**Motorised pan-and-tilt camera mount for 40-pin single-board computers**

**Who and why**
- Hobbyists, schools and robot builders who want a small camera that software can aim.
- Sold online by a maker-kit brand, 10,000 a year. It travels by parcel, and most buyers are beginners.

**Aiming**
- Pan at least 80° to either side. Tilt from 75° below level to 55° above.
- At 75° down, at any pan angle, the middle of the picture misses the product's own board.
- Steps of 1° or finer, steady while the host's processor is busy.
- A quarter turn within 0.3 s.
- Reports ambient light to the host.

**Camera (bought separately)**
- Up to 20 g.
- M2 holes on 21 x 12.5 to 13.5 mm, or on 28 x 28 mm.
- Its 16 mm ribbon must reach the host through the board.

**Host**
- 2 x 20 header, 2.54 mm pitch, centred between two mounting holes.
- Board outline 65 x 56.5 mm, corners R3. Holes 2.75 mm on 58 x 49 mm.
- Clears host parts 8 mm tall.
- Powered only from the header's 5 V, never more than 2 A.

**Size and mass, without camera**
- At most 110 mm above the host's board in any pose.
- At most 75 g.

**In the customer's hands**
- Used indoors, 5 to 40 °C.
- People will turn the head by hand with the power off. That must not end in a return.
- Survives a 1 m drop in its parcel.
- Any worn moving part can be exchanged with small hand tools, without soldering.

**Our shop**
- Circuit assembly and bench assembly in house. Regular suppliers for turned and milled parts, moulding, castings, sheet metal, printing, laser cutting, springs, motors, cable sets and packaging.

**Design reasoning**

**What the brief asks of the joints**

A 20 g camera with its centre about 30 mm from the tilt axis needs 0.2 N x 30 mm = 6 N mm. The moving parts add about 2 N mm, so tilt must hold 0.008 N m. Pan turns about a vertical axis and carries no weight as torque, but it does carry the overhang of the head. The harder loads are a hand on the camera and a dropped parcel.

**1. Two micro hobby servos**

A small geared stepper of about 15 rpm needs 1 s for a quarter turn and has to find its zero. Two standard-size servos at about 40 g each pass 75 g on their own. Micro servos with metal gears weigh 13 g each, run on 5 V, sense their own angle and turn 500°/s, or 90° in 0.18 s. Their rated torque, a third of stall, is 0.06 N m. Tilt needs 0.008.

**2. The tilt axis stands in front of the pan servo**

Stacking the tilt axis over the pan servo puts it about 50 mm above the board. At 75° down the plate's middle is then 22 mm ahead of the pan axis and 42 mm up. The line of sight lands 42/tan 75° = 11.3 mm further on, at 33 mm. The board's front edge is at 36.9 mm, so the camera films its own board.

I put the tilt axis 27.8 mm forward and 43 mm up. The plate's middle is then 50 mm out, beyond the board's farthest front corner at 46.5 mm, so every pan angle is clear.

The price is overhang: 0.4 N at up to 48 mm puts 0.019 N m of tipping moment on the pan servo's output bush. There is no turntable bearing.

**3. Each servo rides on the part that it turns**

The pan servo stands upside down in the yoke, with its shaft held in a cross horn in the base. The base therefore needs only a ring around the horn, which ends 10 mm above the board and 1.4 mm below the turning servo.

The tilt servo sits in the cradle, with its shaft held in the yoke's +y arm. A moulded peg on the other arm carries the far side.

**4. Metal gears on both axes**

Tilt holds weight all the time, and a hand on the camera drives the pan gears against their inner stop. So both servos have metal gears. On pan such a servo stands 2.6 mm taller above its ears than a plastic-geared one, and the yoke's arms have to make room for it.
- The pan servo's top front edge lies 11.1 mm behind and 5.55 mm below the tilt axis. The tilt servo's back is 6.1 mm from that axis. They meet at 74° up.
- On arms 2.6 mm shorter they would meet at 60°. A spline of 21 teeth can sit half a tooth off, 8.6°. Until that is trimmed, a command for the brief's 55° could drive the head to 63.6°, into the pan servo.

So the arms carry the tilt axis 28.4 mm above the yoke's underside.

**5. The camera plate leans 13° on the cradle**

The plate is free from 95° down to 74° up. Flat on the cradle it would have 82° and 87°, and an untrimmed command for 75° down could reach 83.6° and jam. The lean trades spare upward travel for downward travel. It also opens room behind the plate for the camera's nuts.

**6. A yoke in two halves**

The yoke's arms are 29.8 mm apart inside, and the tilt servo is 32.5 mm to its shaft tip. It can't slide straight into a one-piece yoke. Split lengthwise, the yoke also traps the pan servo's ears. Each half stops 0.2 mm short of the middle, so two screws squeeze the servo's flanks.

**7. A separate plate for the camera**

Holes in the cradle itself would have the buyer holding nuts inside the head. A loose plate takes the camera on the table. Its lower edge hooks under a lip, and it swings down until two barbed walls catch. The walls bend 0.65 mm at barbs 9.2 mm up, a strain of 1.5 x 1.4 x 0.65 / 9.2² = 1.6%. That suits occasional removal, not daily use.

**8. Board, stack height and leads**

- Pulses made by the host's software would jitter when it is busy. A PCA9685 on the I2C bus makes them: 20 ms / 4096 = 4.9 µs a step, or 0.44° if 180° takes 2,000 µs.
- The light sensor shares that bus. A five-hole I2C port is left empty.
- An electronic limiter in the servos' 5 V line holds them to 1.7 A, within 10%, and cuts off a short. The chips are fed ahead of it.
- The servos plug in under the board, and their leads hang 6.4 mm below it. An 8.5 mm socket on a 2.5 mm header strip leaves 4.6 mm over the host. A 5 mm spacer makes the gap 16 mm and leaves 9.6 mm.
- Two 16 mm standoffs carry the edge away from the header.
- One 3 mm slot, 18.8 mm long, passes the ribbon. The other passes the servo plugs, which are 2.6 mm thick.
- The tilt lead runs back beside the horn arm and loops behind the head, which gives the slack for looking up.

**Making**

- **Base, yoke halves, cradle:** ABS, injection moulded. 40,000 pieces a year are too many to print, and printed layers would be weak in the peg and barbs. The base and yoke halves come from straight-pull moulds, so their walls are drafted. The cradle needs two slides, for its lug and its servo posts. Windows beside the barbs let the core form them.
- **Camera plate:** 2 mm black acrylic, laser-cut. It is flat, and a new hole pattern needs only a new cutting file.
- **Circuit board:** FR4, 1.6 mm, two layers.
- **Bought:** servos with their own horns, so that the splines match; socket, pin header, standoffs, M2 screws and nuts, tapping screws and, still to be listed, spacers for the larger cameras.

**Assembly**

1. Solder the socket and servo header to the board.
2. Screw the cross horn into the base from below. Press in the pan servo, driven to its reference angle, and fit its shaft screw from below.
3. Screw the base to the board now, while a straight driver still reaches all four screws. Fit the standoffs.
4. Screw the arm horn into its yoke half. Add the tilt servo and its shaft screw.
5. Close the yoke halves round the pan servo with two screws.
6. Slide the cradle onto the peg and screw down the servo's ears.
7. Pass the plugs through the slot and connect them. Snap on the camera plate.
8. Plug onto the host, fit the standoff nuts and trim both zeros in software.

The tilt servo comes out after the plate, the cradle and the yoke's peg half. The pan servo needs the whole head and the base taken off, because the board covers its shaft screw.

**Check against the brief**

- **Pan 80° each way:** met if the servo turns its nominal 180°. 90°, or 81.4° on one side with the spline half a tooth off; the supplier has to confirm at least 177.2°.
- **Tilt 75° down, 55° up:** met. 85° and 65°, with more than half a tooth free beyond each.
- **Picture clear of the board:** met, 50 mm against 46.5 mm.
- **Steps of 1°:** to be tested. The pulses allow 0.44°; the servos' dead band and gear play come on top.
- **Steady with a busy host:** met, as the pulses don't depend on it.
- **Quarter turn in 0.3 s:** to be tested. 0.18 s at the servos' rated speed leaves 0.12 s for starting, stopping and settling, and the limiter can slow the start. The turn has to be timed with it.
- **Ambient light:** to be tested. The head can shade the sensor, whose place on the board is still to be drawn with that in mind.
- **Camera of 20 g:** met, 0.008 N m against 0.06.
- **Hole patterns:** 21 x 12.5 to 13.5 mm met, as M2 screws have 0.5 mm of play in the plate's 2.5 mm holes on 21 x 13 mm. 28 x 28 mm met only on spacers of 6 mm or more: such a board is wider than the 28.2 mm between the barbs, and the clip walls stand up to 5.9 mm in front of the plate. The kit needs four 6 mm spacers with M2 x 12 screws and nuts, which aren't in the model yet. The screws go in from behind the plate, which leaves 4 mm of thread for the camera's board and the nut.
- **Ribbon:** the slot takes it. Its slack over the full travel is to be tested.
- **Host header, holes and outline:** met: 2 x 20 at 2.54 mm, 65 x 56.5 mm with R3, holes of 2.75 mm on 58 x 49 mm.
- **Host parts of 8 mm:** met, 9.6 mm with the leads as routed. Nothing clips them up, so their spare length belongs above the board, and the board needs a clip or tie holes to keep them up.
- **5 V, 2 A:** met by the limiter. Both servos stalled draw 1.6 A, but reversing them at full speed could briefly draw nearly twice that, about 3 A. The limiter lets through 1.7 A, or 1.87 A at the top of its tolerance, and the chips' 0.02 A makes 1.89 A. A weak host supply may still dip.
- **110 mm:** met. 100 mm at its highest, with the camera about 20° up.
- **75 g:** met, about 67 g by estimate.
- **5 to 40 °C:** met. ABS softens at about 95 °C and acrylic at about 100 °C, and such servos are commonly rated for 0 to 55 °C.
- **Turning by hand:** not met yet. Plastic pan gears would be the weak spot: at the servo's inner stop, 3 N on the plate, 50 mm out, already equals their stall torque of 0.15 N m, and a hand pushes harder. Brass yields at about four times the stress of acetal, so teeth of that size in metal should bear 4 x 0.15 = 0.6 N m, or 12 N on the plate. Whether the inner stops and the horns' plastic splines bear as much has to be tried. A hand can exceed 12 N too, so the pan drive needs a slipping clutch, or the base and yoke need stops that meet before the servo's.
- **1 m drop:** not met yet. At an assumed 100 g the 20 g tilt assembly puts about 10 N on the peg, which is little. The acrylic plate worries me more, as plastic pan gears would. In a sideways fall the assembly's full 20 N, about 38 mm from the pan axis, makes 0.76 N m, more than the 0.6 N m reckoned for metal ones. So the parcel needs an insert that holds the head and cushions the plate; none is designed yet.
- **Exchange without soldering:** met, though the pan servo is slow work.
- **10,000 a year:** met by the chosen processes.

Still open, and to be put right before release: the only stops are inside the servos, no clip holds the leads, the parcel has no insert, the spacers for the larger cameras aren't listed, and the light sensor has no place on the board.

design.py (build123d, millimetres) builds the pieces and their assembly, and ends with product, the parts list, where each made piece names the folder of its shop programs. Its other words: bodies: what moves as one, the first standing still; joins: how the copies of a body hold; joints: a tree, each at 0 in the pose drawn; cables: drawn only; order: each copy with the way it comes from, and how far; show: about six seconds of the product at work; stands: false if it is held, hung or bolted down; mounted: what a wall, door or bench holds; yearly: how many are made in a year; spec: the ratings, loads, sizes and flows of such a product; turn: leaves its place by turning; drives: what moves each axis; tools: tool points with their payload. Part 1 of 2:

FILE: design.py
"""Pan-tilt camera HAT: two micro servos in a moulded bracket on a 40-pin add-on board."""
import math

from build123d import *


# ---- Pose
PAN = 9  # from straight ahead, which is -x
TILT = 35  # of the camera, up from looking level
PAN_TRAVEL = (-90, 90)
TILT_TRAVEL = (-85, 65)

# ---- Circuit board: Raspberry Pi HAT outline, mounting holes and 40-pin header
BOARD_L, BOARD_W, BOARD_T, BOARD_R = 65, 56.5, 1.6, 3
MOUNT_X, MOUNT_Y, MOUNT_D = 58, 49, 2.75
SLOT_X, SLOT_W = 23.5, 3
SLOT_ENDS = ((-26.4, -7.6), (-4.4, 12.4))  # for the camera's ribbon; for the servo leads
PITCH, PIN, PIN_HOLE = 2.54, 0.64, 1.0
PORT_X, PORT_Y, PORT_WAYS = 30.6, 0.8, 5  # I2C port, left empty
SOCKET_COLUMNS, SOCKET_Y = 20, MOUNT_Y / 2
SOCKET_H, SOCKET_SPACER, SOCKET_PINS = 8.5, 5, 8.5  # the pins stand this high over the board
SOCKET_MOUTH, SOCKET_DEPTH = 1.0, 6.5
HEADER_X, HEADER_WAYS, HEADER_BAR = -20.1, 6, 2.5  # servo pins, under the board
HEADER_PIN, HEADER_TAIL, HEADER_RISE = 6, 6, 1.4
PLUG_L, PLUG_W, PLUG_T, PLUG_GRIP = 14, 7.5, 2.6, 0.04  # JR servo plug; its contacts pinch the pins

# ---- Standoffs, male-female M2, between the host and the board's free edge
HOST_T, HOST_HEADER = 1.6, 2.5  # the host's board, and its header's strip, on which the socket sits
STANDOFF_L, STANDOFF_STUD = HOST_HEADER + SOCKET_H + SOCKET_SPACER, 4
STANDOFF_AF, STANDOFF_DEPTH = 4, 6

# ---- Micro servos, both MG90S; heights from the underside of the ears
SERVO_L, SERVO_W, SERVO_R, SERVO_EDGE = 22.8, 12.2, 1, 0.3
SERVO_NOSE = 6.1  # from the output to the nearer end
TILT_DOWN, TILT_UP, TILT_COLLAR, TILT_TIP = 18.5, 6, 9.9, 14  # bottom, top, collar and spline: 28.4 over the case, 32.5 over the spline
PAN_DOWN, PAN_UP, PAN_COLLAR, PAN_TIP = TILT_DOWN, TILT_UP, TILT_COLLAR, TILT_TIP
EAR_SPAN, EAR_T, EAR_R, EAR_PITCH, EAR_HOLE, EAR_SLIT = 32.3, 2.5, 1, 27.8, 2.1, 1.1
COLLAR_D, GEAR_CAP_D, GEAR_CAP_X = 11.6, 5.6, -6.2
RIDGE_L, RIDGE_W, RIDGE_H = 13, 8, 1.5  # over the MG90S's gear train
SPLINE_D, SPLINE_ROOT, SPLINE_TEETH = 4.8, 4.3, 21  # the micro servo spline, on both
SHAFT_D, SHAFT_IN, SHAFT_BORE = 4.2, 6, 8
SERVO_COVER, CASE_SCREW_IN, CASE_SCREW_HEAD, CASE_SCREW_SUNK = 4.5, 1.45, 2, 0.8
WIRE_D, LEAD_RISE = 1.1, 3.2  # the lead leaves so far above the bottom
SERVO_MID = SERVO_NOSE - SERVO_L / 2

# ---- Screws; the small ones pass right through the horns, which ribs and a pocket key
TAP_D, TAP_L, TAP_PILOT, TAP_CLEAR, TAP_SINK = 2, 6.5, 1.6, 2.3, 4.1
SMALL_D, SMALL_L, SMALL_PILOT, SMALL_CLEAR, SMALL_SINK = 1.2, 4, 0.9, 1.4, 2.6
M2_D, M2_L, M2_PITCH, M2_HEAD, M2_HEAD_H, M2_CLEAR = 2, 6, 0.4, 3.5, 1.3, 2.4  # JIS B1111 pan head
NUT_AF, NUT_H = 4, 1.6

# ---- Mouldings in general
DRAFT, FINE_DRAFT, SHUT_DRAFT = 1, 0.6, 3.2
SEAT_PLAY, ROOT_R = 0.15, 0.5
LEAD_IN, FINE_LEAD_IN = 0.5, 0.3  # chamfers at the mouths of seats; of pilot holes and spigots

# ---- Horns, as they come with the servos; z = 0 is the flat outer face
HORN_T, HUB_D, HUB_H = 1.5, 7, 3.7
HUB_SINK_D, HUB_SINK, HUB_WEB, SPLINE_PLAY = 4.6, 0.4, 0.8, 0.02
ARM_HORN_REACH, ARM_HORN_END, ARM_HORN_HOLES = 13.5, 2.1, (6.3, 10.3)
CROSS_REACH, CROSS_ROOT, CROSS_END, CROSS_HOLE, CROSS_BLEND = 9.8, 2.8, 2, 7.9, 2

# ---- Base; z = 0 lies on the board
BASE_L, BASE_W, BASE_T, BASE_R, BASE_EDGE = 37, 33, 3, 2.5, 0.6
BASE_HOLES_X, BASE_HOLES_Y, BASE_SINK_D, BASE_SEAT = 31.5, 27.4, 3.8, 1.5
BASE_WALL, BASE_BOSS = 1.5, 6.4  # cored from below
PAN_X = 4.4
RING_D, RING_WALL, RING_TOP = 23, 1, 10
RING_FLOOR, RING_HOLE = 3.7, 5.4
CROSS_RIB_T, CROSS_RIB_H = 1, 2.2

# ---- Yoke; origin on the pan axis at the underside, +x to the rear, the halves meet about y = 0
YOKE_L, YOKE_R = 36.2, 2
YOKE_FRONT, YOKE_REAR = SERVO_MID - YOKE_L / 2, SERVO_MID + YOKE_L / 2
BAND_Y, BAND_H, BAND_FLOOR = 9.1, 10.8, 1.7
BAND_WALL, BAND_END_WALL = 1.8, 1.5
STEP_Z, WING_W, ARM_FOOT = 7.6, 4.3, 11.1
ARM_T, HORN_ARM_Y, PEG_ARM_Y = 2, 18.8, 15  # outer faces; they leave 33 from the horn's seat to the peg arm
REACH, RISE, TIP_R = 27.8, 28.4, 5.1  # the tilt axis, high enough to clear the pan servo, and the arm's round end
BACK_Z, KNEE_X, KNEE_Z = 9.9, -11.6, 31.3
WINDOW_X, WINDOW_Z, WINDOW_R = (-17.2, -12.6, -1), (12.4, 20.9), 1
GUSSET_PITCH, GUSSET_T, GUSSET_Z = 14.5, 1.3, 4.8
CLAMP_PITCH, CLAMP_BOSS_R = 29.6, 2.9
CLAMP_SEAT, CLAMP_DEPTH, SPIGOT_D, SPIGOT_H = 3, 7, 3.8, 1.6
RIM_T, RIM_H, SMALL_SUNK = 1, 2.4, 1
PEG_D, PEG_L, PEG_COLLAR_D, PEG_COLLAR_H = 4.7, 3, 7.2, 0.4
PEG_CORE_D, PEG_CORE = 2, 3.4
SEAM, EAR_PLAY, CASE_PLAY = 0.2, 0.3, 0.4  # each half stops SEAM short of the middle, so that the screws squeeze the servo's flanks
EAR_TOP = BAND_FLOOR + EAR_T + EAR_PLAY  # of the pan servo's ears
CLAMP_Z = EAR_TOP + CLAMP_BOSS_R

# ---- Cradle; origin on the tilt axis, +x up its face, +z the way that the camera looks
CRADLE_BACK, CRADLE_T, CRADLE_EDGE = 8, 2, 0.5
CRADLE_TOP, CRADLE_SHOULDER, CRADLE_FOOT, CRADLE_R = 31, 3, -6.6, 8
CRADLE_W, CRADLE_NECK, CRADLE_TOE_R = 35.6, 26.6, 2
CLIP_X, CLIP_L, CLIP_Y, CLIP_T, CLIP_H = 15.5, 16, 14.9, 1.4, 11.5
BARB, BARB_Z, BARB_LAND, CLIP_TIP = 0.65, 9.2, 0.4, 1  # the free barb reaches so far over the camera plate
CATCH_L, CATCH_RAKE, CLIP_GRIP = 6, 30, 0.15  # the barb's upper end follows the plate, and its rake, sprung by CLIP_GRIP, draws it onto the ribs
CLIP_WINDOW = 2.8
LEDGE_T, LEDGE_H = 1.2, 2.8
TOP_LEDGE_X, TOP_LEDGE_L = 28.9, 14.5
FOOT_LEDGE_Y, FOOT_LEDGE_L = 4, 7
LIP_L, LIP_T, LIP_PLAY = 1.3, 1.2, 0.15  # the foot ledge hooks over the camera plate's lower edge
RIB_X, RIB_Y, RIB_T = 2.2, 6, 1.2  # two wedge ribs seat the plate, inside its nuts
HOOK_Y, HOOK_GAP, HOOK_MOUTH, HOOK_T, HOOK_W, HOOK_H, HOOK_NOTCH = -7.8, 3.4, 1.8, 1.2, 1.7, 4.8, 3
LUG_T, LUG_R, LUG_HOLE, LUG_BRACE = 2, 4.7, 5, 19
POST_T, POST_R, POST_BRACE, POST_FLARE = 4.2, 2.3, 6.5, 1.5
POST_POCKETS = ((20.9, 5.1, 5), (-8.5, 3.8, 2.2))  # x, z and length; they keep the posts from sinking
POCKET_W, POCKET_DEPTH = 2, 2.8
POST_HEEL = SERVO_W / 2 + 0.3  # the posts flare in the gap between the servo and the cradle
POST_GAP = SERVO_L + CASE_PLAY  # between their heels: it takes micro servo cases up to 23 long
POST_KNEE, POST_TOE = (-11, 4.5), (-8.2, CRADLE_BACK)  # the lower post stands out below the cradle
CRADLE_FACE = CRADLE_BACK + CRADLE_T

# ---- Camera plate: M2 holes for the Raspberry Pi camera's 21 x 12.5 to 13.5, and for 28 x 28 on 32 mm camera boards
PLATE_W, PLATE_H, PLATE_T, PLATE_R = 40, 35, 2, 0.5
CAMERA_HOLE, CAMERA_TOP, CAMERA_SMALL, CAMERA_LARGE = 2.5, 3.3, (13, 21), 28
PLATE_SLOT_X, PLATE_SLOT_L, PLATE_SLOT_W = 17.7, 20, 2.5
PLATE_SLOT_Y = 14.75  # the slots' inner edges, on which the barbs bear
PLATE_FOOT, PLATE_LEAN = (-0.5, 11.4), 13  # it lies on the ribs, its lower edge under the lip and its face under the barbs
PLATE_SWING = 30  # it is hooked under the lip at this angle, and swung down

# ---- Stack
BOARD_Z = STANDOFF_STUD + STANDOFF_L
DECK = BOARD_Z + BOARD_T
HUB_SEAT = HUB_SINK + HUB_WEB  # from a horn's face to the spline's tip
PAN_EARS = RING_FLOOR + HUB_SEAT + PAN_TIP  # over the board
YOKE_Z = PAN_EARS - EAR_T - BAND_FLOOR - EAR_PLAY / 2
HORN_Y = HORN_ARM_Y + RIM_H
TILT_EARS = HORN_Y - HUB_SEAT - TILT_TIP
PLATE_SEAT = Pos(PLATE_FOOT[0], 0, PLATE_FOOT[1]) * Rot(0, -PLATE_LEAN, 0)  # in the cradle
EAR_X = [SERVO_MID + side * EAR_PITCH / 2 for side in (-1, 1)]
CLAMP_X = [SERVO_MID + side * CLAMP_PITCH / 2 for side in (-1, 1)]
BASE_HOLES = [(i * BASE_HOLES_X / 2, j * BASE_HOLES_Y / 2) for i in (-1, 1) for j in (-1, 1)]
MOUNT_HOLES = [(i * MOUNT_X / 2, j * MOUNT_Y / 2) for i in (-1, 1) for j in (-1, 1)]
STANDOFF_HOLES = [(x, y) for x, y in MOUNT_HOLES if y < 0]
SOCKET_HOLES = [((n - (SOCKET_COLUMNS - 1) / 2) * PITCH, SOCKET_Y + row * PITCH / 2) for n in range(SOCKET_COLUMNS) for row in (-1, 1)]
PORT_HOLES = [(PORT_X, PORT_Y + (n - (PORT_WAYS - 1) / 2) * PITCH) for n in range(PORT_WAYS)]
HEADER_YS = [(n - (HEADER_WAYS - 1) / 2) * PITCH for n in range(HEADER_WAYS)]
CASE_SCREWS = [(SERVO_MID + i * (SERVO_L / 2 - CASE_SCREW_IN), j * (SERVO_W / 2 - CASE_SCREW_IN)) for i in (-1, 1) for j in (-1, 1)]
CAMERA_HOLES = [(PLATE_H - CAMERA_TOP - i * down, j * across / 2) for down, across in (CAMERA_SMALL, (CAMERA_LARGE, CAMERA_LARGE)) for i in (0, 1) for j in (-1, 1)]
LOW = (Align.CENTER, Align.CENTER, Align.MIN)
HIGH = (Align.CENTER, Align.CENTER, Align.MAX)


def tan(angle):
    return math.tan(math.radians(angle))


def side_plane(y):
    """A plane across y with the piece's own x and z; its normal is -y."""
    return Plane.XZ.offset(-y)


def on_plate(up, out):
    """The cradle's (x, z) of a point so far up the camera plate and so far out from its back."""
    spot = (PLATE_SEAT * Pos(up, 0, out)).position
    return spot.X, spot.Z


def tangent_point(centre, radius, point, hand):
    """Where a line from the point touches the circle."""
    dx, dy = point[0] - centre[0], point[1] - centre[1]
    angle = math.atan2(dy, dx) + hand * math.acos(radius / math.hypot(dx, dy))
    return centre[0] + radius * math.cos(angle), centre[1] + radius * math.sin(angle)


def outline(*points):
    """A polygon that faces +z whichever way round it is given; a third number rounds that corner."""
    corners = [p[:2] for p in points]
    area = sum(a[0] * b[1] - a[1] * b[0] for a, b in zip(corners, corners[1:] + corners[:1]))
    with BuildSketch(mode=Mode.PRIVATE) as shape:
        Polygon(*(corners if area > 0 else corners[::-1]), align=None)
        for p in points:
            if len(p) == 3:
                fillet(shape.vertices().sort_by_distance((p[0], p[1], 0))[0], p[2])
    return shape.sketch


def roots(builder, z):
    """The edges along which walls and bosses stand on the level face at z."""
    level = builder.faces().filter_by(Plane.XY).filter_by_position(Axis.Z, z - 0.01, z + 0.01)
    return [edge for face in level for wire in face.inner_wires() for edge in wire.edges()]


def lever(root, end, length):
    """Two round ends, `length` apart along x, joined by their tangents."""
    sine = (root - end) / length
    cosine = math.sqrt(1 - sine ** 2)
    with BuildSketch(mode=Mode.PRIVATE) as shape:
        with BuildLine():
            for side in (-1, 1):
                Line((root * sine, side * root * cosine), (length + end * sine, side * end * cosine))
            ThreePointArc((root * sine, root * cosine), (-root, 0), (root * sine, -root * cosine))
            ThreePointArc((length + end * sine, -end * cosine), (length + end, 0), (length + end * sine, end * cosine))
        make_face()
    return shape.sketch


def spline_outline(play=0):
    """Micro servo output spline, 4.8 mm."""
    step = 2 * math.pi / SPLINE_TEETH
    tooth = ((-0.38, SPLINE_ROOT), (-0.12, SPLINE_D), (0.12, SPLINE_D), (0.38, SPLINE_ROOT))
    return outline(*[((d / 2 + play) * math.cos((n + part) * step), (d / 2 + play) * math.sin((n + part) * step)) for n in range(SPLINE_TEETH) for part, d in tooth])


def cross_outline(grow, reach):
    """Four tapered arms with blended corners, `grow` wider all round than the cross horn's."""
    root, slope = CROSS_ROOT + grow, (CROSS_ROOT - CROSS_END) / (CROSS_REACH - CROSS_END)
    corner, half = root / (1 + slope), root - slope * reach
    quarter = [(reach, -half), (reach, half), (corner, corner, CROSS_BLEND - grow)]
    turns = [(1, 0), (0, 1), (-1, 0), (0, -1)]
    return outline(*[(p[0] * c - p[1] * s, p[0] * s + p[1] * c, *p[2:]) for c, s in turns for p in quarter])


# ======== Made pieces

def make_board():
    with BuildPart() as board:
        with BuildSketch():
            RectangleRounded(BOARD_L, BOARD_W, BOARD_R)
            for start, end in SLOT_ENDS:
                with Locations((SLOT_X, (start + end) / 2)):
                    SlotOverall(end - start, SLOT_W, rotation=90, mode=Mode.SUBTRACT)
            for places, d in ((MOUNT_HOLES, MOUNT_D), (BASE_HOLES, M2_CLEAR), (SOCKET_HOLES + PORT_HOLES, PIN_HOLE)):
                with Locations(*places):
                    Circle(d / 2, mode=Mode.SUBTRACT)
        extrude(amount=BOARD_T)
    return board.part


def base_hollow():
    """The base's cored underside, with room for the horn screws' heads"""
    with BuildPart(mode=Mode.PRIVATE) as hollow:
        with BuildSketch():
            Rectangle(BASE_L - 2 * BASE_WALL, BASE_W - 2 * BASE_WALL)
            with Locations(*[(x + math.copysign(BASE_WALL, x), y + math.copysign(BASE_WALL, y)) for x, y in BASE_HOLES]):
                RectangleRounded(BASE_BOSS + 2 * BASE_WALL, BASE_BOSS + 2 * BASE_WALL, BASE_BOSS / 2, mode=Mode.SUBTRACT)
            with Locations((PAN_X, 0)):
                Circle(RING_D / 2 + 0.1, mode=Mode.SUBTRACT)
        extrude(amount=BASE_T - BASE_WALL)
        with BuildSketch():
            with Locations((PAN_X, 0)):
                Circle(RING_D / 2 - RING_WALL)
        extrude(amount=RING_FLOOR - BASE_WALL, taper=DRAFT)
    return hollow.part


def cross_ribs():
    """The ribs that key the cross horn, chamfered to lead it in; they stand on z = 0 about the pan axis."""
    with BuildPart(mode=Mode.PRIVATE) as ribs:
        with BuildSketch():
            add(cross_outline(SEAT_PLAY + CROSS_RIB_T, RING_D / 2))
            add(cross_outline(SEAT_PLAY, RING_D / 2), mode=Mode.SUBTRACT)
            Circle((RING_D - RING_WALL) / 2, mode=Mode.INTERSECT)
        extrude(amount=CROSS_RIB_H)
        for flare in (0, LEAD_IN):
            with BuildSketch(Plane.XY.offset(CROSS_RIB_H - LEAD_IN + flare)):
                add(cross_outline(SEAT_PLAY + flare, RING_D / 2))
        loft(ruled=True, mode=Mode.SUBTRACT)
    return ribs.part


def make_base():
    bore = RING_D / 2 - RING_WALL
    with BuildPart() as base:
        with BuildSketch():
            RectangleRounded(BASE_L, BASE_W, BASE_R)
        extrude(amount=BASE_T, taper=DRAFT)
        fillet(base.edges().group_by(Axis.Z)[-1], BASE_EDGE)
        # round wall that hides the horn
        with Locations((PAN_X, 0, BASE_T)):
            Cone(RING_D / 2 + (RING_TOP - BASE_T) * tan(DRAFT), RING_D / 2, RING_TOP - BASE_T, align=LOW)
        fillet(roots(base, BASE_T), ROOT_R)
        with Locations((PAN_X, 0, RING_FLOOR)):
            Cone(bore - (RING_TOP - RING_FLOOR) * tan(DRAFT), bore, RING_TOP - RING_FLOOR, align=LOW, mode=Mode.SUBTRACT)
        with Locations((PAN_X, 0, RING_FLOOR)):
            add(cross_ribs())
        add(base_hollow(), mode=Mode.SUBTRACT)
        with Locations((PAN_X, 0, RING_FLOOR)):
            Hole(RING_HOLE / 2, RING_FLOOR)
            with PolarLocations(CROSS_HOLE, 4):
                Hole(SMALL_CLEAR / 2, RING_FLOOR)
        with Locations(*[(x, y, BASE_T) for x, y in BASE_HOLES]):
            CounterBoreHole(M2_CLEAR / 2, BASE_SINK_D / 2, BASE_T - BASE_SEAT)
    return base.part


def yoke_inner_line(arm_y):
    """(y, z) from the seam across the band's top and up the wing to the arm's inner face."""
    bend = arm_y - 2 * ARM_T
    return [(-SEAM, BAND_H + SEAM * tan(SHUT_DRAFT)), (-bend, BAND_H + bend * tan(SHUT_DRAFT), 2 * ROOT_R), (ARM_T - arm_y, WINDOW_Z[0] - 0.2)]


def yoke_room():
    """The pan servo's seat in the half at -y: a window for the case, and a chamber that takes the ears between floor and screw bosses; both flare at the seam."""
    front, rear, roof = YOKE_FRONT + BAND_END_WALL, YOKE_REAR - BAND_END_WALL, BAND_H - BAND_END_WALL
    boss_front, boss_rear = CLAMP_X[0] + CLAMP_BOSS_R, CLAMP_X[1] - CLAMP_BOSS_R
    deep, mouth = SERVO_W / 2, (SERVO_L + CASE_PLAY) / 2
    side = [(mouth + LEAD_IN, 0), (mouth + LEAD_IN, -SEAM), (mouth, -SEAM - LEAD_IN), (mouth - deep * tan(FINE_DRAFT), -deep, SERVO_R / 2)]
    with BuildPart(mode=Mode.PRIVATE) as room:
        with BuildSketch():
            add(outline(*[(SERVO_MID + x, *rest) for x, *rest in side], *[(SERVO_MID - x, *rest) for x, *rest in side[::-1]]))
        extrude(amount=2 * BAND_H)
        with BuildSketch(Plane.YZ):
            add(outline((0, 0), (-BAND_Y, BAND_Y * tan(SHUT_DRAFT)), (-BAND_Y, BAND_H + BAND_Y * tan(SHUT_DRAFT)), (0, BAND_H)))
        extrude(amount=YOKE_L, both=True, mode=Mode.INTERSECT)
        with BuildSketch(Plane.XZ):
            add(outline((front, BAND_FLOOR), (rear, BAND_FLOOR), (rear, EAR_TOP), (boss_rear, EAR_TOP, CLAMP_BOSS_R), (boss_rear, roof),
                        (boss_front, roof), (boss_front, EAR_TOP, CLAMP_BOSS_R), (front, EAR_TOP)))
        extrude(amount=BAND_Y - BAND_WALL, taper=FINE_DRAFT)
        with BuildSketch(side_plane(-SEAM)):
            with Locations((SERVO_MID, (BAND_FLOOR + EAR_TOP) / 2)):
                Rectangle(rear - front + 2 * FINE_LEAD_IN, EAR_TOP - BAND_FLOOR + 2 * FINE_LEAD_IN)
        extrude(amount=2 * FINE_LEAD_IN, taper=45)
    return room.part


def yoke_half(arm_y):
    """What both halves share, built toward -y: half of the band round the pan servo, the wing, and the windowed arm."""
    tip, knee = (-REACH, RISE), (KNEE_X, KNEE_Z)
    step_y, top = arm_y - WING_W, RISE + 2 * TIP_R
    with BuildPart(mode=Mode.PRIVATE) as half:
        with BuildSketch(Plane.XZ):
            add(outline((YOKE_FRONT, -1), (YOKE_REAR, -1), (YOKE_REAR, BACK_Z), (*knee, YOKE_R), tangent_point(tip, TIP_R, knee, 1),
                        (-REACH, RISE - TIP_R), (YOKE_FRONT, RISE - TIP_R, 1.5)))
            with Locations(tip):
                Circle(TIP_R)
        extrude(amount=arm_y, taper=DRAFT)
        # section: band, step, slanted wing, arm
        with BuildSketch(Plane.YZ):
            add(outline((-SEAM, SEAM * tan(SHUT_DRAFT)), (-BAND_Y, BAND_Y * tan(SHUT_DRAFT)), (-BAND_Y, STEP_Z, ROOT_R), (-step_y, STEP_Z + (step_y - BAND_Y) * tan(SHUT_DRAFT)),
                        (-arm_y, ARM_FOOT), (-arm_y, top), (ARM_T - arm_y, top), *yoke_inner_line(arm_y)[::-1]))
        extrude(amount=2 * YOKE_L, both=True, mode=Mode.INTERSECT)
        underside = half.faces().sort_by(Axis.Z)[0].edges().sort_by(Axis.X)
        fillet([underside[0], underside[-1]], YOKE_R)
        add(yoke_room(), mode=Mode.SUBTRACT)
        with BuildSketch(side_plane(ARM_T - arm_y)):
            add(outline((WINDOW_X[0], WINDOW_Z[0], WINDOW_R), (WINDOW_X[2], WINDOW_Z[0], WINDOW_R), (WINDOW_X[1], WINDOW_Z[1], WINDOW_R), (WINDOW_X[0], WINDOW_Z[1], WINDOW_R)))
        extrude(amount=ARM_T, mode=Mode.SUBTRACT)
        # gussets under the step
        for x in (SERVO_MID - GUSSET_PITCH / 2, SERVO_MID + GUSSET_PITCH / 2):
            for y, low, t in ((BAND_Y, GUSSET_Z, GUSSET_T), (step_y + 0.7, STEP_Z + 0.9, GUSSET_T - 0.2)):
                with BuildSketch(side_plane(-y)):
                    with Locations((x, low)):
                        Rectangle(t, STEP_Z + 1.5 - low, align=(Align.CENTER, Align.MIN))
            loft(ruled=True)
    return half.part


def make_yoke_horn_half():
    length, hub, end = ARM_HORN_REACH - ARM_HORN_END, HUB_D / 2 + SEAT_PLAY, ARM_HORN_END + SEAT_PLAY
    inner, floor = HORN_ARM_Y - ARM_T, HORN_Y - HORN_T
    with BuildPart() as half:
        add(yoke_half(HORN_ARM_Y).mirror(Plane.XZ))
        # rimmed pocket for the arm horn, whose hub passes through the arm
        with BuildSketch(side_plane(HORN_ARM_Y)):
            with Locations((-REACH, RISE)):
                add(lever(hub + RIM_T, end + RIM_T, length))
        extrude(amount=-RIM_H)
        with BuildSketch(side_plane(HORN_Y)):
            with Locations((-REACH, RISE)):
                add(lever(hub, end, length))
        extrude(amount=HORN_T, mode=Mode.SUBTRACT)
        chamfer(half.faces().sort_by(Axis.Y)[-1].inner_wires()[0].edges(), LEAD_IN)
        with Locations(side_plane(floor)):
            with Locations((-REACH, RISE)):
                Cone(hub, hub - (floor - inner) * tan(FINE_DRAFT), floor - inner, align=LOW, mode=Mode.SUBTRACT)
        with Locations(side_plane(inner)):
            with Locations(*[(x - REACH, RISE) for x in ARM_HORN_HOLES]):
                CounterBoreHole(SMALL_CLEAR / 2, SMALL_SINK / 2, SMALL_SUNK, floor - inner)
        # spigots that set the halves to each other, with the clamp screws' pilot holes
        with Locations(side_plane(SEAM)):
            with Locations(*[(x, CLAMP_Z) for x in CLAMP_X]):
                Cone(SPIGOT_D / 2, SPIGOT_D / 2 - 0.05, SPIGOT_H, align=LOW)
            with Locations(*[(x, CLAMP_Z, SPIGOT_H) for x in CLAMP_X]):
                taper = (SPIGOT_H + CLAMP_DEPTH) / 2 * tan(FINE_DRAFT)
                Cone(TAP_PILOT / 2 - taper, TAP_PILOT / 2 + taper, SPIGOT_H + CLAMP_DEPTH, align=HIGH, mode=Mode.SUBTRACT)
        chamfer(half.edges().group_by(Axis.Y)[0], FINE_LEAD_IN)
    return half.part


def make_yoke_peg_half():
    with BuildPart() as half:
        add(yoke_half(PEG_ARM_Y))
        # peg for the cradle's lug, on a collar that keeps the lug off the arm
        with Locations(side_plane(-PEG_ARM_Y)):
            with Locations((-REACH, RISE)):
                Cone(PEG_COLLAR_D / 2, PEG_COLLAR_D / 2 - 0.2, PEG_COLLAR_H, align=LOW)
                Cylinder(PEG_D / 2, PEG_L, align=LOW)
        chamfer(half.edges().group_by(Axis.Y)[0], LEAD_IN)
        with Locations(side_plane(ARM_T - PEG_ARM_Y)):
            with Locations((-REACH, RISE)):
                Cone(PEG_CORE_D / 2 + 0.1, PEG_CORE_D / 2, PEG_CORE, align=LOW, mode=Mode.SUBTRACT)
        # sunk clamp screws, and seats for the other half's spigots
        with Locations(side_plane(0)):
            with Locations(*[(x, CLAMP_Z) for x in CLAMP_X]):
                Cone(SPIGOT_D / 2 + 0.1, SPIGOT_D / 2, SPIGOT_H + 0.3, align=LOW, mode=Mode.SUBTRACT)
                Cylinder(TAP_CLEAR / 2, CLAMP_SEAT, align=LOW, mode=Mode.SUBTRACT)
            with Locations(*[(x, CLAMP_Z, CLAMP_SEAT) for x in CLAMP_X]):
                Cone(TAP_SINK / 2, TAP_SINK / 2 + PEG_ARM_Y * tan(FINE_DRAFT), PEG_ARM_Y, align=LOW, mode=Mode.SUBTRACT)
    return half.part


def hook_room():
    """The arch inside the cable hook, and the notch in the cradle's lower edge beneath it."""
    spring = CRADLE_FACE + HOOK_H - HOOK_T - HOOK_GAP / 2
    foot = HOOK_GAP / 2 + (spring - CRADLE_BACK) * tan(SHUT_DRAFT)
    with BuildPart(mode=Mode.PRIVATE) as room:
        with BuildSketch(Plane.YZ.offset(CRADLE_FOOT)):
            add(outline((HOOK_Y - foot, CRADLE_BACK), (HOOK_Y + foot, CRADLE_BACK), (HOOK_Y + HOOK_GAP / 2, spring), (HOOK_Y - HOOK_GAP / 2, spring)))
            with Locations((HOOK_Y, spring)):
                Circle(HOOK_GAP / 2)
        extrude(amount=HOOK_NOTCH)
        with BuildSketch(Plane.XZ):
            with Locations((CRADLE_FOOT + HOOK_NOTCH / 2, CRADLE_BACK)):
                Trapezoid(HOOK_NOTCH, CRADLE_T + HOOK_H, 90 - SHUT_DRAFT, align=(Align.CENTER, Align.MIN))
        extrude(amount=CRADLE_W, mode=Mode.INTERSECT)
    return room.part


def cable_hook():
    radius = HOOK_GAP / 2 + HOOK_T
    with BuildPart(mode=Mode.PRIVATE) as hook:
        with BuildSketch(Plane.YZ.offset(CRADLE_FOOT)):
            with Locations((HOOK_Y, CRADLE_FACE + HOOK_H - radius)):
                Circle(radius)
                Rectangle(2 * radius, HOOK_H, align=(Align.CENTER, Align.MAX))
                Rectangle(HOOK_MOUTH, 4 * HOOK_H, mode=Mode.SUBTRACT)
        extrude(amount=HOOK_NOTCH)
        with BuildSketch(Plane.XZ):
            with Locations((CRADLE_FOOT + HOOK_NOTCH / 2, CRADLE_FACE)):
                Trapezoid(HOOK_W, HOOK_H, 90 - DRAFT, align=(Align.CENTER, Align.MIN))
        extrude(amount=CRADLE_W, mode=Mode.INTERSECT)
    return hook.part


def clip_wall():
    """The clip wall at +y, before the room under its barb is cut; drawn free. Its tip is a ramp."""
    barb, outer = PLATE_SLOT_Y - BARB, CLIP_Y + CLIP_T - CLIP_H * tan(FINE_DRAFT)
    foot = CLIP_Y + CLIP_T + 2 * ROOT_R
    section = [(barb, -ROOT_R), (foot, -ROOT_R), (foot, 0), (CLIP_Y + CLIP_T, 0, ROOT_R), (outer, CLIP_H), (outer - CLIP_TIP, CLIP_H), (barb, BARB_Z + BARB_LAND)]
    with BuildPart(mode=Mode.PRIVATE) as wall:
        with BuildSketch(Plane.YZ.offset(CLIP_X)):
            add(outline(*[(y, CRADLE_FACE + z, *radius) for y, z, *radius in section]))
        extrude(amount=CLIP_L, both=True)
        with BuildSketch(Plane.XZ):
            with Locations((CLIP_X, CRADLE_FACE)):
                Trapezoid(CLIP_L, CLIP_H, 90 - SHUT_DRAFT, align=(Align.CENTER, Align.MIN))
        extrude(amount=-CRADLE_W, mode=Mode.INTERSECT)
    return wall.part


def clip_catch():
    """What stays under the upper end of the barb at +y: its raked underside runs along the edge of the camera plate's slot."""
    edge, start = PLATE_SLOT_Y - CLIP_GRIP, CLIP_X + CLIP_L / 2 - CATCH_L
    with BuildPart(mode=Mode.PRIVATE) as catch:
        with BuildSketch(Plane(PLATE_SEAT * Plane.YZ.location)):
            rise = CLIP_WINDOW * tan(CATCH_RAKE)
            add(outline((edge + CLIP_WINDOW, PLATE_T - rise), (edge + CLIP_WINDOW, CLIP_H), (edge - CLIP_WINDOW, CLIP_H), (edge - CLIP_WINDOW, PLATE_T + rise)))
        extrude(amount=PLATE_H)
        with BuildSketch(Plane.XZ):
            add(outline((start, CRADLE_FACE), (CRADLE_TOP, CRADLE_FACE), (CRADLE_TOP, CRADLE_FACE + CLIP_H), (start - CLIP_H * tan(SHUT_DRAFT), CRADLE_FACE + CLIP_H)))
        extrude(amount=-CRADLE_W, mode=Mode.INTERSECT)
    return catch.part


def clip_room():
    """The window beside the clip wall at +y and the room under its barb, tapering from the cradle's back."""
    taper, top = tan(SHUT_DRAFT), CRADLE_FACE + BARB_Z
    with BuildPart(mode=Mode.PRIVATE) as room:
        with BuildSketch(Plane.YZ.offset(CLIP_X)):
            add(outline((CLIP_Y - CLIP_WINDOW - CRADLE_T * taper, CRADLE_BACK), (CLIP_Y + CRADLE_T * tan(FINE_DRAFT), CRADLE_BACK),
                        (CLIP_Y - BARB_Z * tan(FINE_DRAFT), top), (CLIP_Y - CLIP_WINDOW + BARB_Z * taper, top)))
        extrude(amount=CLIP_L, both=True)
        with BuildSketch(Plane.XZ):
            with Locations((CLIP_X, CRADLE_BACK)):
                Trapezoid(CLIP_L + 2 * CRADLE_T * taper, CRADLE_T + CLIP_H, 90 - SHUT_DRAFT, align=(Align.CENTER, Align.MIN))
        extrude(amount=-CRADLE_W, mode=Mode.INTERSECT)
        add(clip_catch(), mode=Mode.SUBTRACT)
    return room.part


def across_foot_ledge(*section):
    """A section in (x, z) over the foot ledge's length, which tapers from the cradle's back."""
    with BuildPart(mode=Mode.PRIVATE) as prism:
        with BuildSketch(side_plane(FOOT_LEDGE_Y)):
            add(outline(*section))
        extrude(amount=FOOT_LEDGE_L, both=True)
        with BuildSketch(Plane.YZ):
            with Locations((FOOT_LEDGE_Y, CRADLE_BACK)):
                Trapezoid(FOOT_LEDGE_L + 2 * CRADLE_T * tan(SHUT_DRAFT), CLIP_H, 90 - SHUT_DRAFT, align=(Align.CENTER, Align.MIN))
        extrude(amount=FOOT_LEDGE_L, both=True, mode=Mode.INTERSECT)
    return prism.part


def foot_ledge():
    """The ledge on which the camera plate's lower edge butts, with its lip, before the room under that is cut."""
    heel, tip = on_plate(0, PLATE_T)[0] - LEDGE_T - 0.2, on_plate(LIP_L, PLATE_T + LIP_PLAY)
    top, sunk = tip[1] + LIP_T, CRADLE_FACE - ROOT_R
    return across_foot_ledge((heel - 2 * ROOT_R, sunk), (heel - 2 * ROOT_R, CRADLE_FACE), (heel, CRADLE_FACE, ROOT_R), (heel + (top - CRADLE_FACE) * tan(DRAFT), top, ROOT_R),
                             (tip[0] - LIP_T * tan(DRAFT), top, ROOT_R), tip, (tip[0], sunk))


def lip_room():
    """The room under the lip, and the window through which the mould forms it."""
    corner, tip = on_plate(0, PLATE_T + LIP_PLAY), on_plate(LIP_L, PLATE_T + LIP_PLAY)
    return across_foot_ledge((corner[0] - (corner[1] - CRADLE_BACK) * tan(FINE_DRAFT), CRADLE_BACK), corner, tip, (tip[0] + (tip[1] - CRADLE_BACK) * tan(SHUT_DRAFT), CRADLE_BACK))


def seat_ribs():
    """Two wedges under the camera plate, which run into the top ledge."""
    with BuildPart(mode=Mode.PRIVATE) as ribs:
        with BuildSketch(Plane.XY.offset(CRADLE_FACE)):
            with Locations((RIB_X, -RIB_Y), (RIB_X, RIB_Y)):
                Rectangle(TOP_LEDGE_X - RIB_X, RIB_T, align=(Align.MIN, Align.CENTER))
        extrude(amount=CLIP_H, taper=FINE_DRAFT)
        split(bisect_by=Plane(PLATE_SEAT), keep=Keep.BOTTOM)
    return ribs.part


def pivot_lug():
    brace, shoulder, outside = (LUG_BRACE, CRADLE_BACK), (CRADLE_SHOULDER, CRADLE_BACK), -CRADLE_W / 2
    tip = LUG_T - (CRADLE_BACK + LUG_R) * tan(FINE_DRAFT)
    with BuildPart(mode=Mode.PRIVATE) as lug:
        with BuildSketch(side_plane(outside)):
            add(outline(shoulder, tangent_point((0, 0), LUG_R, shoulder, 1), tangent_point((0, 0), LUG_R, brace, -1), brace))
            Circle(LUG_R)
            Circle(LUG_HOLE / 2, mode=Mode.SUBTRACT)
        extrude(amount=-LUG_T)
        with BuildSketch(Plane.YZ):
            add(outline((outside, CRADLE_BACK), (outside + LUG_T, CRADLE_BACK), (outside + tip, -LUG_R - 0.1), (outside, -LUG_R - 0.1)))
        extrude(amount=LUG_BRACE, both=True, mode=Mode.INTERSECT)
    return lug.part


def post_pockets():
    with BuildPart(mode=Mode.PRIVATE) as pockets:
        with BuildSketch(side_plane(TILT_EARS)):
            for x, z, length in POST_POCKETS:
                with Locations((x, z)):
                    SlotOverall(length, POCKET_W)
        extrude(amount=POCKET_DEPTH, taper=DRAFT)
    return pockets.part


def ear_posts():
    """Two posts for the tilt servo's ears, with their pilot holes."""
    upper, lower = -EAR_X[0], -EAR_X[1]
    back, deep = TILT_EARS - POST_T, POST_HEEL + POST_R
    with BuildPart(mode=Mode.PRIVATE) as posts:
        with BuildSketch(side_plane(TILT_EARS)):
            for x, way, outer in ((upper, 1, [(upper + POST_BRACE, CRADLE_BACK)]), (lower, -1, [POST_TOE, POST_KNEE])):
                heel = (way * POST_GAP / 2 - SERVO_MID, POST_HEEL)
                add(outline(*outer, tangent_point((x, 0), POST_R, outer[-1], -way), tangent_point((x, 0), POST_R, heel, way), heel, (heel[0] - way * 2 * POST_FLARE, CRADLE_BACK)))
                with Locations((x, 0)):
                    Circle(POST_R)
                    Circle(TAP_PILOT / 2, mode=Mode.SUBTRACT)
            with Locations((-SERVO_MID, POST_HEEL)):  # drafted flanks, clear of the servo's case
                Trapezoid(POST_GAP + 2 * deep * tan(DRAFT), deep, 90 - DRAFT, align=(Align.CENTER, Align.MAX), mode=Mode.SUBTRACT)
        extrude(amount=2 * POST_T)
        with BuildSketch(Plane.YZ):
            add(outline((TILT_EARS, CRADLE_BACK), (TILT_EARS, -2 * POST_R), (back + 2 * POST_R * tan(DRAFT), -2 * POST_R), (back - CRADLE_BACK * tan(DRAFT), CRADLE_BACK)))
        extrude(amount=CRADLE_TOP, both=True, mode=Mode.INTERSECT)
        add(post_pockets(), mode=Mode.SUBTRACT)
        with Locations(side_plane(TILT_EARS)):
            with Locations((upper, 0), (lower, 0)):
                Cone(TAP_PILOT / 2 + FINE_LEAD_IN, TAP_PILOT / 2, FINE_LEAD_IN, align=LOW, mode=Mode.SUBTRACT)
    return posts.part


def make_cradle():
    edge = [(CRADLE_FOOT, CRADLE_NECK / 2, CRADLE_TOE_R), (CRADLE_SHOULDER, CRADLE_NECK / 2, 0.6), (CRADLE_SHOULDER, CRADLE_W / 2), (CRADLE_TOP, CRADLE_W / 2, CRADLE_R)]
    with BuildPart() as cradle:
        with BuildSketch(Plane.XY.offset(CRADLE_BACK)):
            add(outline(*edge, *[(p[0], -p[1], *p[2:]) for p in edge[::-1]]))
        extrude(amount=CRADLE_T)
        fillet(cradle.edges().group_by(Axis.Z)[-1], CRADLE_EDGE)
        # top ledge, and the ribs on which the camera plate lies
        with BuildSketch(Plane.XY.offset(CRADLE_FACE)):
            with Locations((TOP_LEDGE_X, 0)):
                Rectangle(LEDGE_T, TOP_LEDGE_L)
        extrude(amount=LEDGE_H, taper=DRAFT)
        add(seat_ribs())
        fillet(roots(cradle, CRADLE_FACE), ROOT_R)
        add(foot_ledge())
        add(lip_room(), mode=Mode.SUBTRACT)
        # two clip walls, each beside a window that leaves its barb free for the mould
        wall, room = clip_wall(), clip_room()
        add([wall, wall.mirror(Plane.XZ)])
        add([room, room.mirror(Plane.XZ)], mode=Mode.SUBTRACT)
        add(cable_hook())
        with BuildSketch(Plane.YZ.offset(CRADLE_FOOT)):  # opens the notch to the edge
            with Locations((HOOK_Y, CRADLE_BACK)):
                Trapezoid(HOOK_GAP + 2 * (CRADLE_T + HOOK_H - HOOK_T - HOOK_GAP / 2) * tan(SHUT_DRAFT), CRADLE_T, 90 - SHUT_DRAFT, align=(Align.CENTER, Align.MIN))
        extrude(amount=HOOK_NOTCH / 2, mode=Mode.SUBTRACT)
        add(hook_room(), mode=Mode.SUBTRACT)
        add(pivot_lug())
        add(ear_posts())
    return cradle.part


def make_camera_plate():
    """x runs up from the lower edge. The barbs of the clip walls hook over the slots' inner edges."""
    with BuildPart() as plate:
        with BuildSketch():
            RectangleRounded(PLATE_H, PLATE_W, PLATE_R, align=(Align.MIN, Align.CENTER))
            with Locations(*CAMERA_HOLES):
                Circle(CAMERA_HOLE / 2, mode=Mode.SUBTRACT)
            with Locations(*[(PLATE_SLOT_X, side * (PLATE_SLOT_Y + PLATE_SLOT_W / 2)) for side in (-1, 1)]):
                RectangleRounded(PLATE_SLOT_L, PLATE_SLOT_W, PLATE_R, mode=Mode.SUBTRACT)
        extrude(amount=PLATE_T)
    return plate.part


# ======== Bought pieces

def horn(arms, holes):
    with BuildPart(mode=Mode.PRIVATE) as piece:
        extrude(arms, amount=HORN_T)
        with Locations((0, 0, HORN_T)):
            Cone(HUB_D / 2, HUB_D / 2 - 0.1, HUB_H - HORN_T, align=LOW)
        with BuildSketch(Plane.XY.offset(HUB_SEAT)):
            add(spline_outline(SPLINE_PLAY))
        extrude(amount=HUB_H, mode=Mode.SUBTRACT)
        with Locations((0, 0, HUB_H)):  # leads the spline in
            Cone(SPLINE_ROOT / 2 - 0.1, SPLINE_D / 2 + 0.15, 0.5, align=HIGH, mode=Mode.SUBTRACT)
        with Locations(-Plane.XY):
            CounterBoreHole(TAP_CLEAR / 2, HUB_SINK_D / 2, HUB_SINK)
        with Locations(*[(x, y, HORN_T) for x, y in holes]):
            Hole(SMALL_PILOT / 2, HORN_T)
    return piece.part


def make_cross_horn():
    with BuildSketch() as arms:
        add(cross_outline(0, CROSS_REACH))
        fillet(arms.vertices().filter_by(lambda v: math.hypot(v.X, v.Y) > CROSS_REACH), CROSS_END - 0.3)
    return horn(arms.sketch, [(CROSS_HOLE, 0), (0, CROSS_HOLE), (-CROSS_HOLE, 0), (0, -CROSS_HOLE)])


def make_arm_horn():
    return horn(lever(HUB_D / 2, ARM_HORN_END, ARM_HORN_REACH - ARM_HORN_END), [(x, 0) for x in ARM_HORN_HOLES])


def make_servo_case(down, up, collar, ridge=False):
    """The ears' underside is z = 0, the output's axis is z, and the lead leaves at +x."""
    with BuildPart() as case:
        with BuildSketch(Plane.XY.offset(-down)):
            with Locations((SERVO_MID, 0)):
                RectangleRounded(SERVO_L, SERVO_W, SERVO_R)
        extrude(amount=down + up)
        fillet(case.edges().group_by(Axis.Z)[0] + case.edges().group_by(Axis.Z)[-1], SERVO_EDGE)
        for z in (SERVO_COVER - down, -0.5):  # seams of bottom cover and gear cap
            with BuildSketch(Plane.XY.offset(z)):
                with Locations((SERVO_MID, 0)):
                    Rectangle(SERVO_L + 1, SERVO_W + 1)
                    RectangleRounded(SERVO_L - 0.3, SERVO_W - 0.3, SERVO_R, mode=Mode.SUBTRACT)
            extrude(amount=0.2, mode=Mode.SUBTRACT)
        with BuildSketch():
            with Locations((SERVO_MID, 0)):
                RectangleRounded(EAR_SPAN, SERVO_W, EAR_R)
            with Locations(*[(x, 0) for x in EAR_X]):
                Circle(EAR_HOLE / 2, mode=Mode.SUBTRACT)
            with Locations(*[(SERVO_MID + side * EAR_SPAN / 2, 0) for side in (-1, 1)]):
                Rectangle(EAR_SPAN - EAR_PITCH, EAR_SLIT, mode=Mode.SUBTRACT)
        extrude(amount=EAR_T)
        if ridge:
            with BuildSketch(Plane.XY.offset(up)):
                RectangleRounded(RIDGE_L, RIDGE_W, 2 * SERVO_R, align=(Align.MAX, Align.CENTER))
            extrude(amount=RIDGE_H)
        with BuildSketch(Plane.XY.offset(up - SERVO_EDGE)):
            Circle(COLLAR_D / 2)
            with Locations((GEAR_CAP_X, 0)):
                Circle(GEAR_CAP_D / 2)
        extrude(amount=collar - up + SERVO_EDGE)
        chamfer(case.edges().group_by(Axis.Z)[-1], SERVO_EDGE)
        with Locations((0, 0, collar)):
            Hole(SHAFT_D / 2 + 0.03, SHAFT_IN)
        with Locations(*[(x, y, -down) for x, y in CASE_SCREWS]):
            Cylinder(CASE_SCREW_HEAD / 2 + 0.1, CASE_SCREW_SUNK, align=LOW, mode=Mode.SUBTRACT)
        with Locations((SERVO_NOSE, 0, LEAD_RISE - down)):  # where the lead comes out
            Box(2, 3 * WIRE_D + 0.5, WIRE_D + 0.5, mode=Mode.SUBTRACT)
    return case.part


def cross_recess(d):
    """The driver's cross in a screw head d across, down from z = 0."""
    with BuildPart(mode=Mode.PRIVATE) as recess:
        with BuildSketch():
            Rectangle(0.6 * d, 0.15 * d)
            Rectangle(0.15 * d, 0.6 * d)
        extrude(amount=-0.28 * d)
        Cone(0.1 * d, 0.3 * d, 0.28 * d, align=HIGH, mode=Mode.INTERSECT)
    return recess.part


def make_servo_case_screws(down):
    """The heads of the four screws that hold the servo's case together."""
    with BuildPart() as heads:
        with Locations(*[(x, y, -down) for x, y in CASE_SCREWS]):
            Cylinder(CASE_SCREW_HEAD / 2, CASE_SCREW_SUNK, align=LOW)
            add(cross_recess(CASE_SCREW_HEAD), rotation=(180, 0, 0), mode=Mode.SUBTRACT)
    return heads.part


def make_servo_output(collar, tip, bore):
    with BuildPart() as output:
        with Locations((0, 0, tip)):
            Cylinder(SHAFT_D / 2, tip - collar + SHAFT_IN, align=HIGH)
        with BuildSketch(Plane.XY.offset(tip)):
            add(spline_outline())
        extrude(amount=collar + 0.2 - tip)
        with Locations((0, 0, tip)):
            Hole(bore / 2, SHAFT_BORE)
    return output.part


def make_tapping_screw(d, length):
    with BuildPart() as screw:
        with BuildSketch(Plane.XZ):
            add(outline((0, -length), (0.1 * d, -length), (d / 2, 0.8 * d - length), (d / 2, 0), (0.95 * d, 0), (0.95 * d, 0.83 * d, 0.35 * d), (0, 0.83 * d)))
        revolve(axis=Axis.Z)
        with Locations((0, 0, 0.83 * d)):
            add(cross_recess(1.9 * d), mode=Mode.SUBTRACT)
    return screw.part


def make_machine_screw():
    with BuildPart() as screw:
        with BuildSketch(Plane.XZ):
            add(outline((0, -M2_L), (M2_D / 2 - 0.25, -M2_L), (M2_D / 2, 0.25 - M2_L), (M2_D / 2, 0), (M2_HEAD / 2, 0), (M2_HEAD / 2, M2_HEAD_H, 0.7), (0, M2_HEAD_H)))
        revolve(axis=Axis.Z)
        with Locations((0, 0, M2_HEAD_H)):
            add(cross_recess(M2_HEAD), mode=Mode.SUBTRACT)
    return screw.part


def make_nut():
    with BuildPart() as nut:
        with BuildSketch():
            RegularPolygon(NUT_AF / 2, 6, major_radius=False)
            Circle(M2_D / 2, mode=Mode.SUBTRACT)
        extrude(amount=NUT_H)
        with BuildSketch(Plane.XZ):
            add(outline((0, 0), (NUT_AF / 2, 0), (NUT_AF / 2 + 0.6, 0.4), (NUT_AF / 2 + 0.6, NUT_H - 0.4), (NUT_AF / 2, NUT_H), (0, NUT_H)))
        revolve(axis=Axis.Z, mode=Mode.INTERSECT)
    return nut.part


def make_standoff():
    """The hexagon stands on z = 0, and the stud points down."""
    with BuildPart() as standoff:
        Cylinder(0.59 * STANDOFF_AF, STANDOFF_L, align=LOW)
        chamfer(standoff.edges().filter_by(GeomType.CIRCLE), 0.08 * STANDOFF_AF)
        with BuildSketch():
            RegularPolygon(STANDOFF_AF / 2, 6, major_radius=False)
        extrude(amount=STANDOFF_L, mode=Mode.INTERSECT)
        with Locations((0, 0, STANDOFF_L)):
            Hole(M2_D / 2, STANDOFF_DEPTH)
        Cylinder(M2_D / 2, STANDOFF_STUD, align=HIGH)
        chamfer(standoff.edges().group_by(Axis.Z)[0], M2_PITCH / 2)
    return standoff.part


def make_socket_body():
    """Stacking socket for the host's 40-pin header; z = 0 is the board's underside."""
    with BuildPart() as body:
        with Locations((0, SOCKET_Y, 0)):
            Box(SOCKET_COLUMNS * PITCH, 2 * PITCH, SOCKET_H + SOCKET_SPACER, align=HIGH)
        with Locations(*[(x, SOCKET_Y + math.copysign(PITCH, y - SOCKET_Y), -SOCKET_SPACER) for x, y in SOCKET_HOLES]):
            Box(1.2, 1, 1.2, mode=Mode.SUBTRACT)  # notches between socket and spacer
        with Locations(*[(x, y, -SOCKET_H - SOCKET_SPACER) for x, y in SOCKET_HOLES]):
            Box(SOCKET_MOUTH, SOCKET_MOUTH, SOCKET_DEPTH, align=LOW, mode=Mode.SUBTRACT)
    return body.part


def make_socket_pins():
    with BuildPart() as pins:
        with Locations(*SOCKET_HOLES):
            Box(PIN, PIN, BOARD_T + SOCKET_PINS, align=LOW)
    return pins.part


def make_header_bar():
    """Right-angle surface-mounted servo header; z = 0 is the board's underside."""
    with BuildPart() as bar:
        Box(HEADER_BAR, HEADER_WAYS * PITCH, 2 * HEADER_RISE, align=HIGH)
        with Locations(*[(0, y, -HEADER_RISE) for y in HEADER_YS]):
            Box(HEADER_BAR, PIN, PIN, mode=Mode.SUBTRACT)
    return bar.part


def make_header_pin():
    """One of the header's six pins, cranked up to its solder tail."""
    tip, crank, tail = HEADER_BAR / 2 + HEADER_PIN, -HEADER_BAR / 2 - 1.2, -HEADER_BAR / 2 - HEADER_TAIL
    upper, lower = PIN / 2 - HEADER_RISE, -PIN / 2 - HEADER_RISE
    with BuildPart() as pin:
        with BuildSketch(Plane.XZ):
            add(outline((tail, 0), (tail, -PIN), (crank - PIN, -PIN), (crank - PIN, lower), (tip, lower), (tip, upper), (crank, upper), (crank, 0)))
        extrude(amount=PIN / 2, both=True)
    return pin.part

def make_plug():
    """Its face is x = 0, and the lead leaves at +x."""
    with BuildPart() as plug:
        Box(PLUG_L, PLUG_W, PLUG_T, align=(Align.MIN, Align.CENTER, Align.CENTER))
        chamfer(plug.edges().filter_by(Axis.X).group_by(Axis.Z)[0], 0.4)  # the keyed edges
        for y in (-PITCH, 0, PITCH):
            with Locations((0, y, 0)):
                Box(2 * (HEADER_PIN + 0.5), PIN - PLUG_GRIP, PIN, mode=Mode.SUBTRACT)
            with Locations((PLUG_L, y, 0)):
                Box(3, 1.7, 1.7, mode=Mode.SUBTRACT)
            with Locations((4.5, y, -PLUG_T / 2)):  # windows of the contacts' latches
                Box(2, 1.4, 0.8, mode=Mode.SUBTRACT)
    return plug.part


# ======== Places

ON_BOARD = Pos(0, 0, DECK)
UNDER_BOARD = Pos(0, 0, BOARD_Z)
ON_PAN_AXIS = ON_BOARD * Pos(PAN_X, 0, 0)
FLIP = Rot(180, 0, 0)
YOKE = ON_PAN_AXIS * Rot(0, 0, PAN) * Pos(0, 0, YOKE_Z)
PAN_SERVO = ON_PAN_AXIS * Rot(0, 0, PAN) * Pos(0, 0, PAN_EARS) * FLIP
TILT_AXIS = YOKE * Pos(-REACH, 0, RISE)
INWARD, OUTWARD = Rot(90, 0, 0), Rot(-90, 0, 0)  # +z to -y; +z to +y
CRADLE = TILT_AXIS * Rot(0, TILT + PLATE_LEAN - 90, 0)
TILT_SERVO = CRADLE * Pos(0, TILT_EARS, 0) * OUTWARD * Rot(0, 0, 180)
PLATE = CRADLE * PLATE_SEAT
PLUG_X = HEADER_X + HEADER_BAR / 2
PLUGS = [UNDER_BOARD * Pos(PLUG_X, side * 1.5 * PITCH, -HEADER_RISE) for side in (-1, 1)]

if __name__ == "__main__":
    plug, header_pin, nut, standoff = make_plug(), make_header_pin(), make_nut(), make_standoff()
    tapping, small, machine = make_tapping_screw(TAP_D, TAP_L), make_tapping_screw(SMALL_D, SMALL_L), make_machine_screw()
    assembly = Compound(children=[
        UNDER_BOARD * make_board(),  # Circuit board-1
        UNDER_BOARD * make_socket_body(),  # Host socket-1
        UNDER_BOARD * make_socket_pins(),  # Host socket pins-1
        UNDER_BOARD * Pos(HEADER_X, 0, 0) * make_header_bar(),  # Servo header-1
        *[UNDER_BOARD * Pos(HEADER_X, y, 0) * header_pin for y in HEADER_YS],  # Servo header pin
        *[place * plug for place in PLUGS],  # Servo plug
        *[Pos(x, y, STANDOFF_STUD) * standoff for x, y in STANDOFF_HOLES],  # Standoff
        *[ON_BOARD * Pos(x, y, 0) * machine for x, y in STANDOFF_HOLES],  # Standoff screw
        *[Pos(x, y, STANDOFF_STUD - HOST_T - NUT_H) * nut for x, y in STANDOFF_HOLES],  # Standoff nut
        ON_BOARD * make_base(),  # Base-1
        *[ON_BOARD * Pos(x, y, BASE_SEAT) * machine for x, y in BASE_HOLES],  # Base screw
        *[UNDER_BOARD * Pos(x, y, -NUT_H) * nut for x, y in BASE_HOLES],  # Base nut
        ON_PAN_AXIS * Pos(0, 0, RING_FLOOR) * make_cross_horn(),  # Cross horn-1
        *[ON_PAN_AXIS * Rot(0, 0, 90 * n) * Pos(CROSS_HOLE, 0, RING_FLOOR - BASE_WALL) * FLIP * small for n in range(4)],  # Horn screw
        ON_PAN_AXIS * Pos(0, 0, RING_FLOOR + HUB_SINK) * FLIP * machine,  # Pan shaft screw-1
        ON_PAN_AXIS * Pos(0, 0, PAN_EARS) * FLIP * make_servo_output(PAN_COLLAR, PAN_TIP, M2_D),  # Pan servo output-1
        PAN_SERVO * make_servo_case(PAN_DOWN, PAN_UP, PAN_COLLAR, ridge=True),  # Pan servo case-1
        PAN_SERVO * make_servo_case_screws(PAN_DOWN),  # Pan servo case screws-1
        YOKE * make_yoke_horn_half(),  # Yoke horn half-1
        YOKE * make_yoke_peg_half(),  # Yoke peg half-1
        *[YOKE * Pos(x, -CLAMP_SEAT, CLAMP_Z) * INWARD * tapping for x in CLAMP_X],  # Yoke screw
        TILT_AXIS * Pos(0, HORN_Y, 0) * INWARD * make_arm_horn(),  # Arm horn-1
        *[TILT_AXIS * Pos(x, HORN_ARM_Y - ARM_T + SMALL_SUNK, 0) * INWARD * small for x in ARM_HORN_HOLES],  # Horn screw
        TILT_AXIS * Pos(0, HORN_Y - HUB_SINK, 0) * OUTWARD * machine,  # Tilt shaft screw-1
        TILT_AXIS * Pos(0, TILT_EARS, 0) * OUTWARD * make_servo_output(TILT_COLLAR, TILT_TIP, M2_D),  # Tilt servo output-1
        TILT_SERVO * make_servo_case(TILT_DOWN, TILT_UP, TILT_COLLAR, ridge=True),  # Tilt servo case-1
        TILT_SERVO * make_servo_case_screws(TILT_DOWN),  # Tilt servo case screws-1
        *[TILT_SERVO * Pos(x, 0, EAR_T) * tapping for x in EAR_X],  # Ear screw
        CRADLE * make_cradle(),  # Cradle-1
        PLATE * make_camera_plate(),  # Camera plate-1
    ])


def point(place, x=0, y=0, z=0):
    return list((place * Pos(x, y, z)).position)


def way(place, x, y, z):
    return [b - a for a, b in zip(point(place), point(place, x, y, z))]


def copies(name, *numbers):
    return [f"{name}-{n}" for n in numbers]


def flat_lead(stations):
    """Brown, red and orange wires side by side through stations (body, place, point, across); without an across the lead doesn't twist."""
    spots = [Vector(point(place, *at)) for _, place, at, *_ in stations]
    wires, across = ([], [], []), None
    for n, (body, place, _, *given) in enumerate(stations):
        before, after = spots[n] - spots[max(n - 1, 0)], spots[min(n + 1, len(spots) - 1)] - spots[n]
        heading = sum((step / step.length ** 2 for step in (before, after) if step.length), Vector()).normalized()
        across = Vector(way(place, *given[0])) if given else across
        across = (across - heading * across.dot(heading)).normalized()
        spread = PITCH if n >= len(stations) - 2 else WIRE_D  # the wires part at the plug
        for k, wire in enumerate(wires):
            wire.append([body, list(spots[n] + across * (k - 1) * spread), list(heading)])
    return [{"d": WIRE_D, "finish": finish, "through": wire} for wire, finish in zip(wires, ("#4a2418 plastic", "#d8301c plastic", "#f08a20 plastic"))]


def to_plug(slot_y, plug):
    """Down through the slot and along under the board"""
    y = point(plug)[1]
    return [("base", ON_BOARD, (SLOT_X, slot_y, -0.8), (0, 1, 0)), ("base", ON_BOARD, (SLOT_X - 2.2, slot_y, -4.6)), ("base", ON_BOARD, (15.5, (slot_y + y) / 2, -7.4)),
            ("base", ON_BOARD, (7, y, -5), (0, 1, 0)), ("base", plug, (PLUG_L + 2.5, 0, 0), (0, 1, 0)), ("base", plug, (PLUG_L - 1, 0, 0), (0, 1, 0))]


def in_air(body, *stations):
    return [(body, ON_BOARD, s[:3], *s[3:]) for s in stations]


def out_of_servo(body, servo, down):
    return [(body, servo, (SERVO_NOSE + x, 0, LEAD_RISE - down), (0, 1, 0)) for x in (-0.8, 0.6)]


PAN_LEAD = [*out_of_servo("yoke", PAN_SERVO, PAN_DOWN),
            *in_air("yoke", (15, 3.4, 34.7), (16.4, 8.2, 34.6), (14.8, 15.4, 33.2, (-4, -5, -7)), (12.7, 22.9, 31.1, (-1, -2, -10)), (23.9, 28.3, 28.2, (0, -3, -10))),
            *in_air("base", (35.9, 28.1, 27.2, (-2, -1, -10)), (43.8, 23.4, 25.6, (2, 5, -8)), (44.2, 14.4, 22.2, (7, 4, -6)), (41.8, 5.5, 16.5, (8, 2, -5)),
                    (37.4, -0.5, 10.5, (7, 2, -7)), (30.5, -2.2, 7, (3, 7, -7)), (25.3, -1.6, 3.1, (2, 10, -2))),
            *to_plug(-1.8, PLUGS[0])]
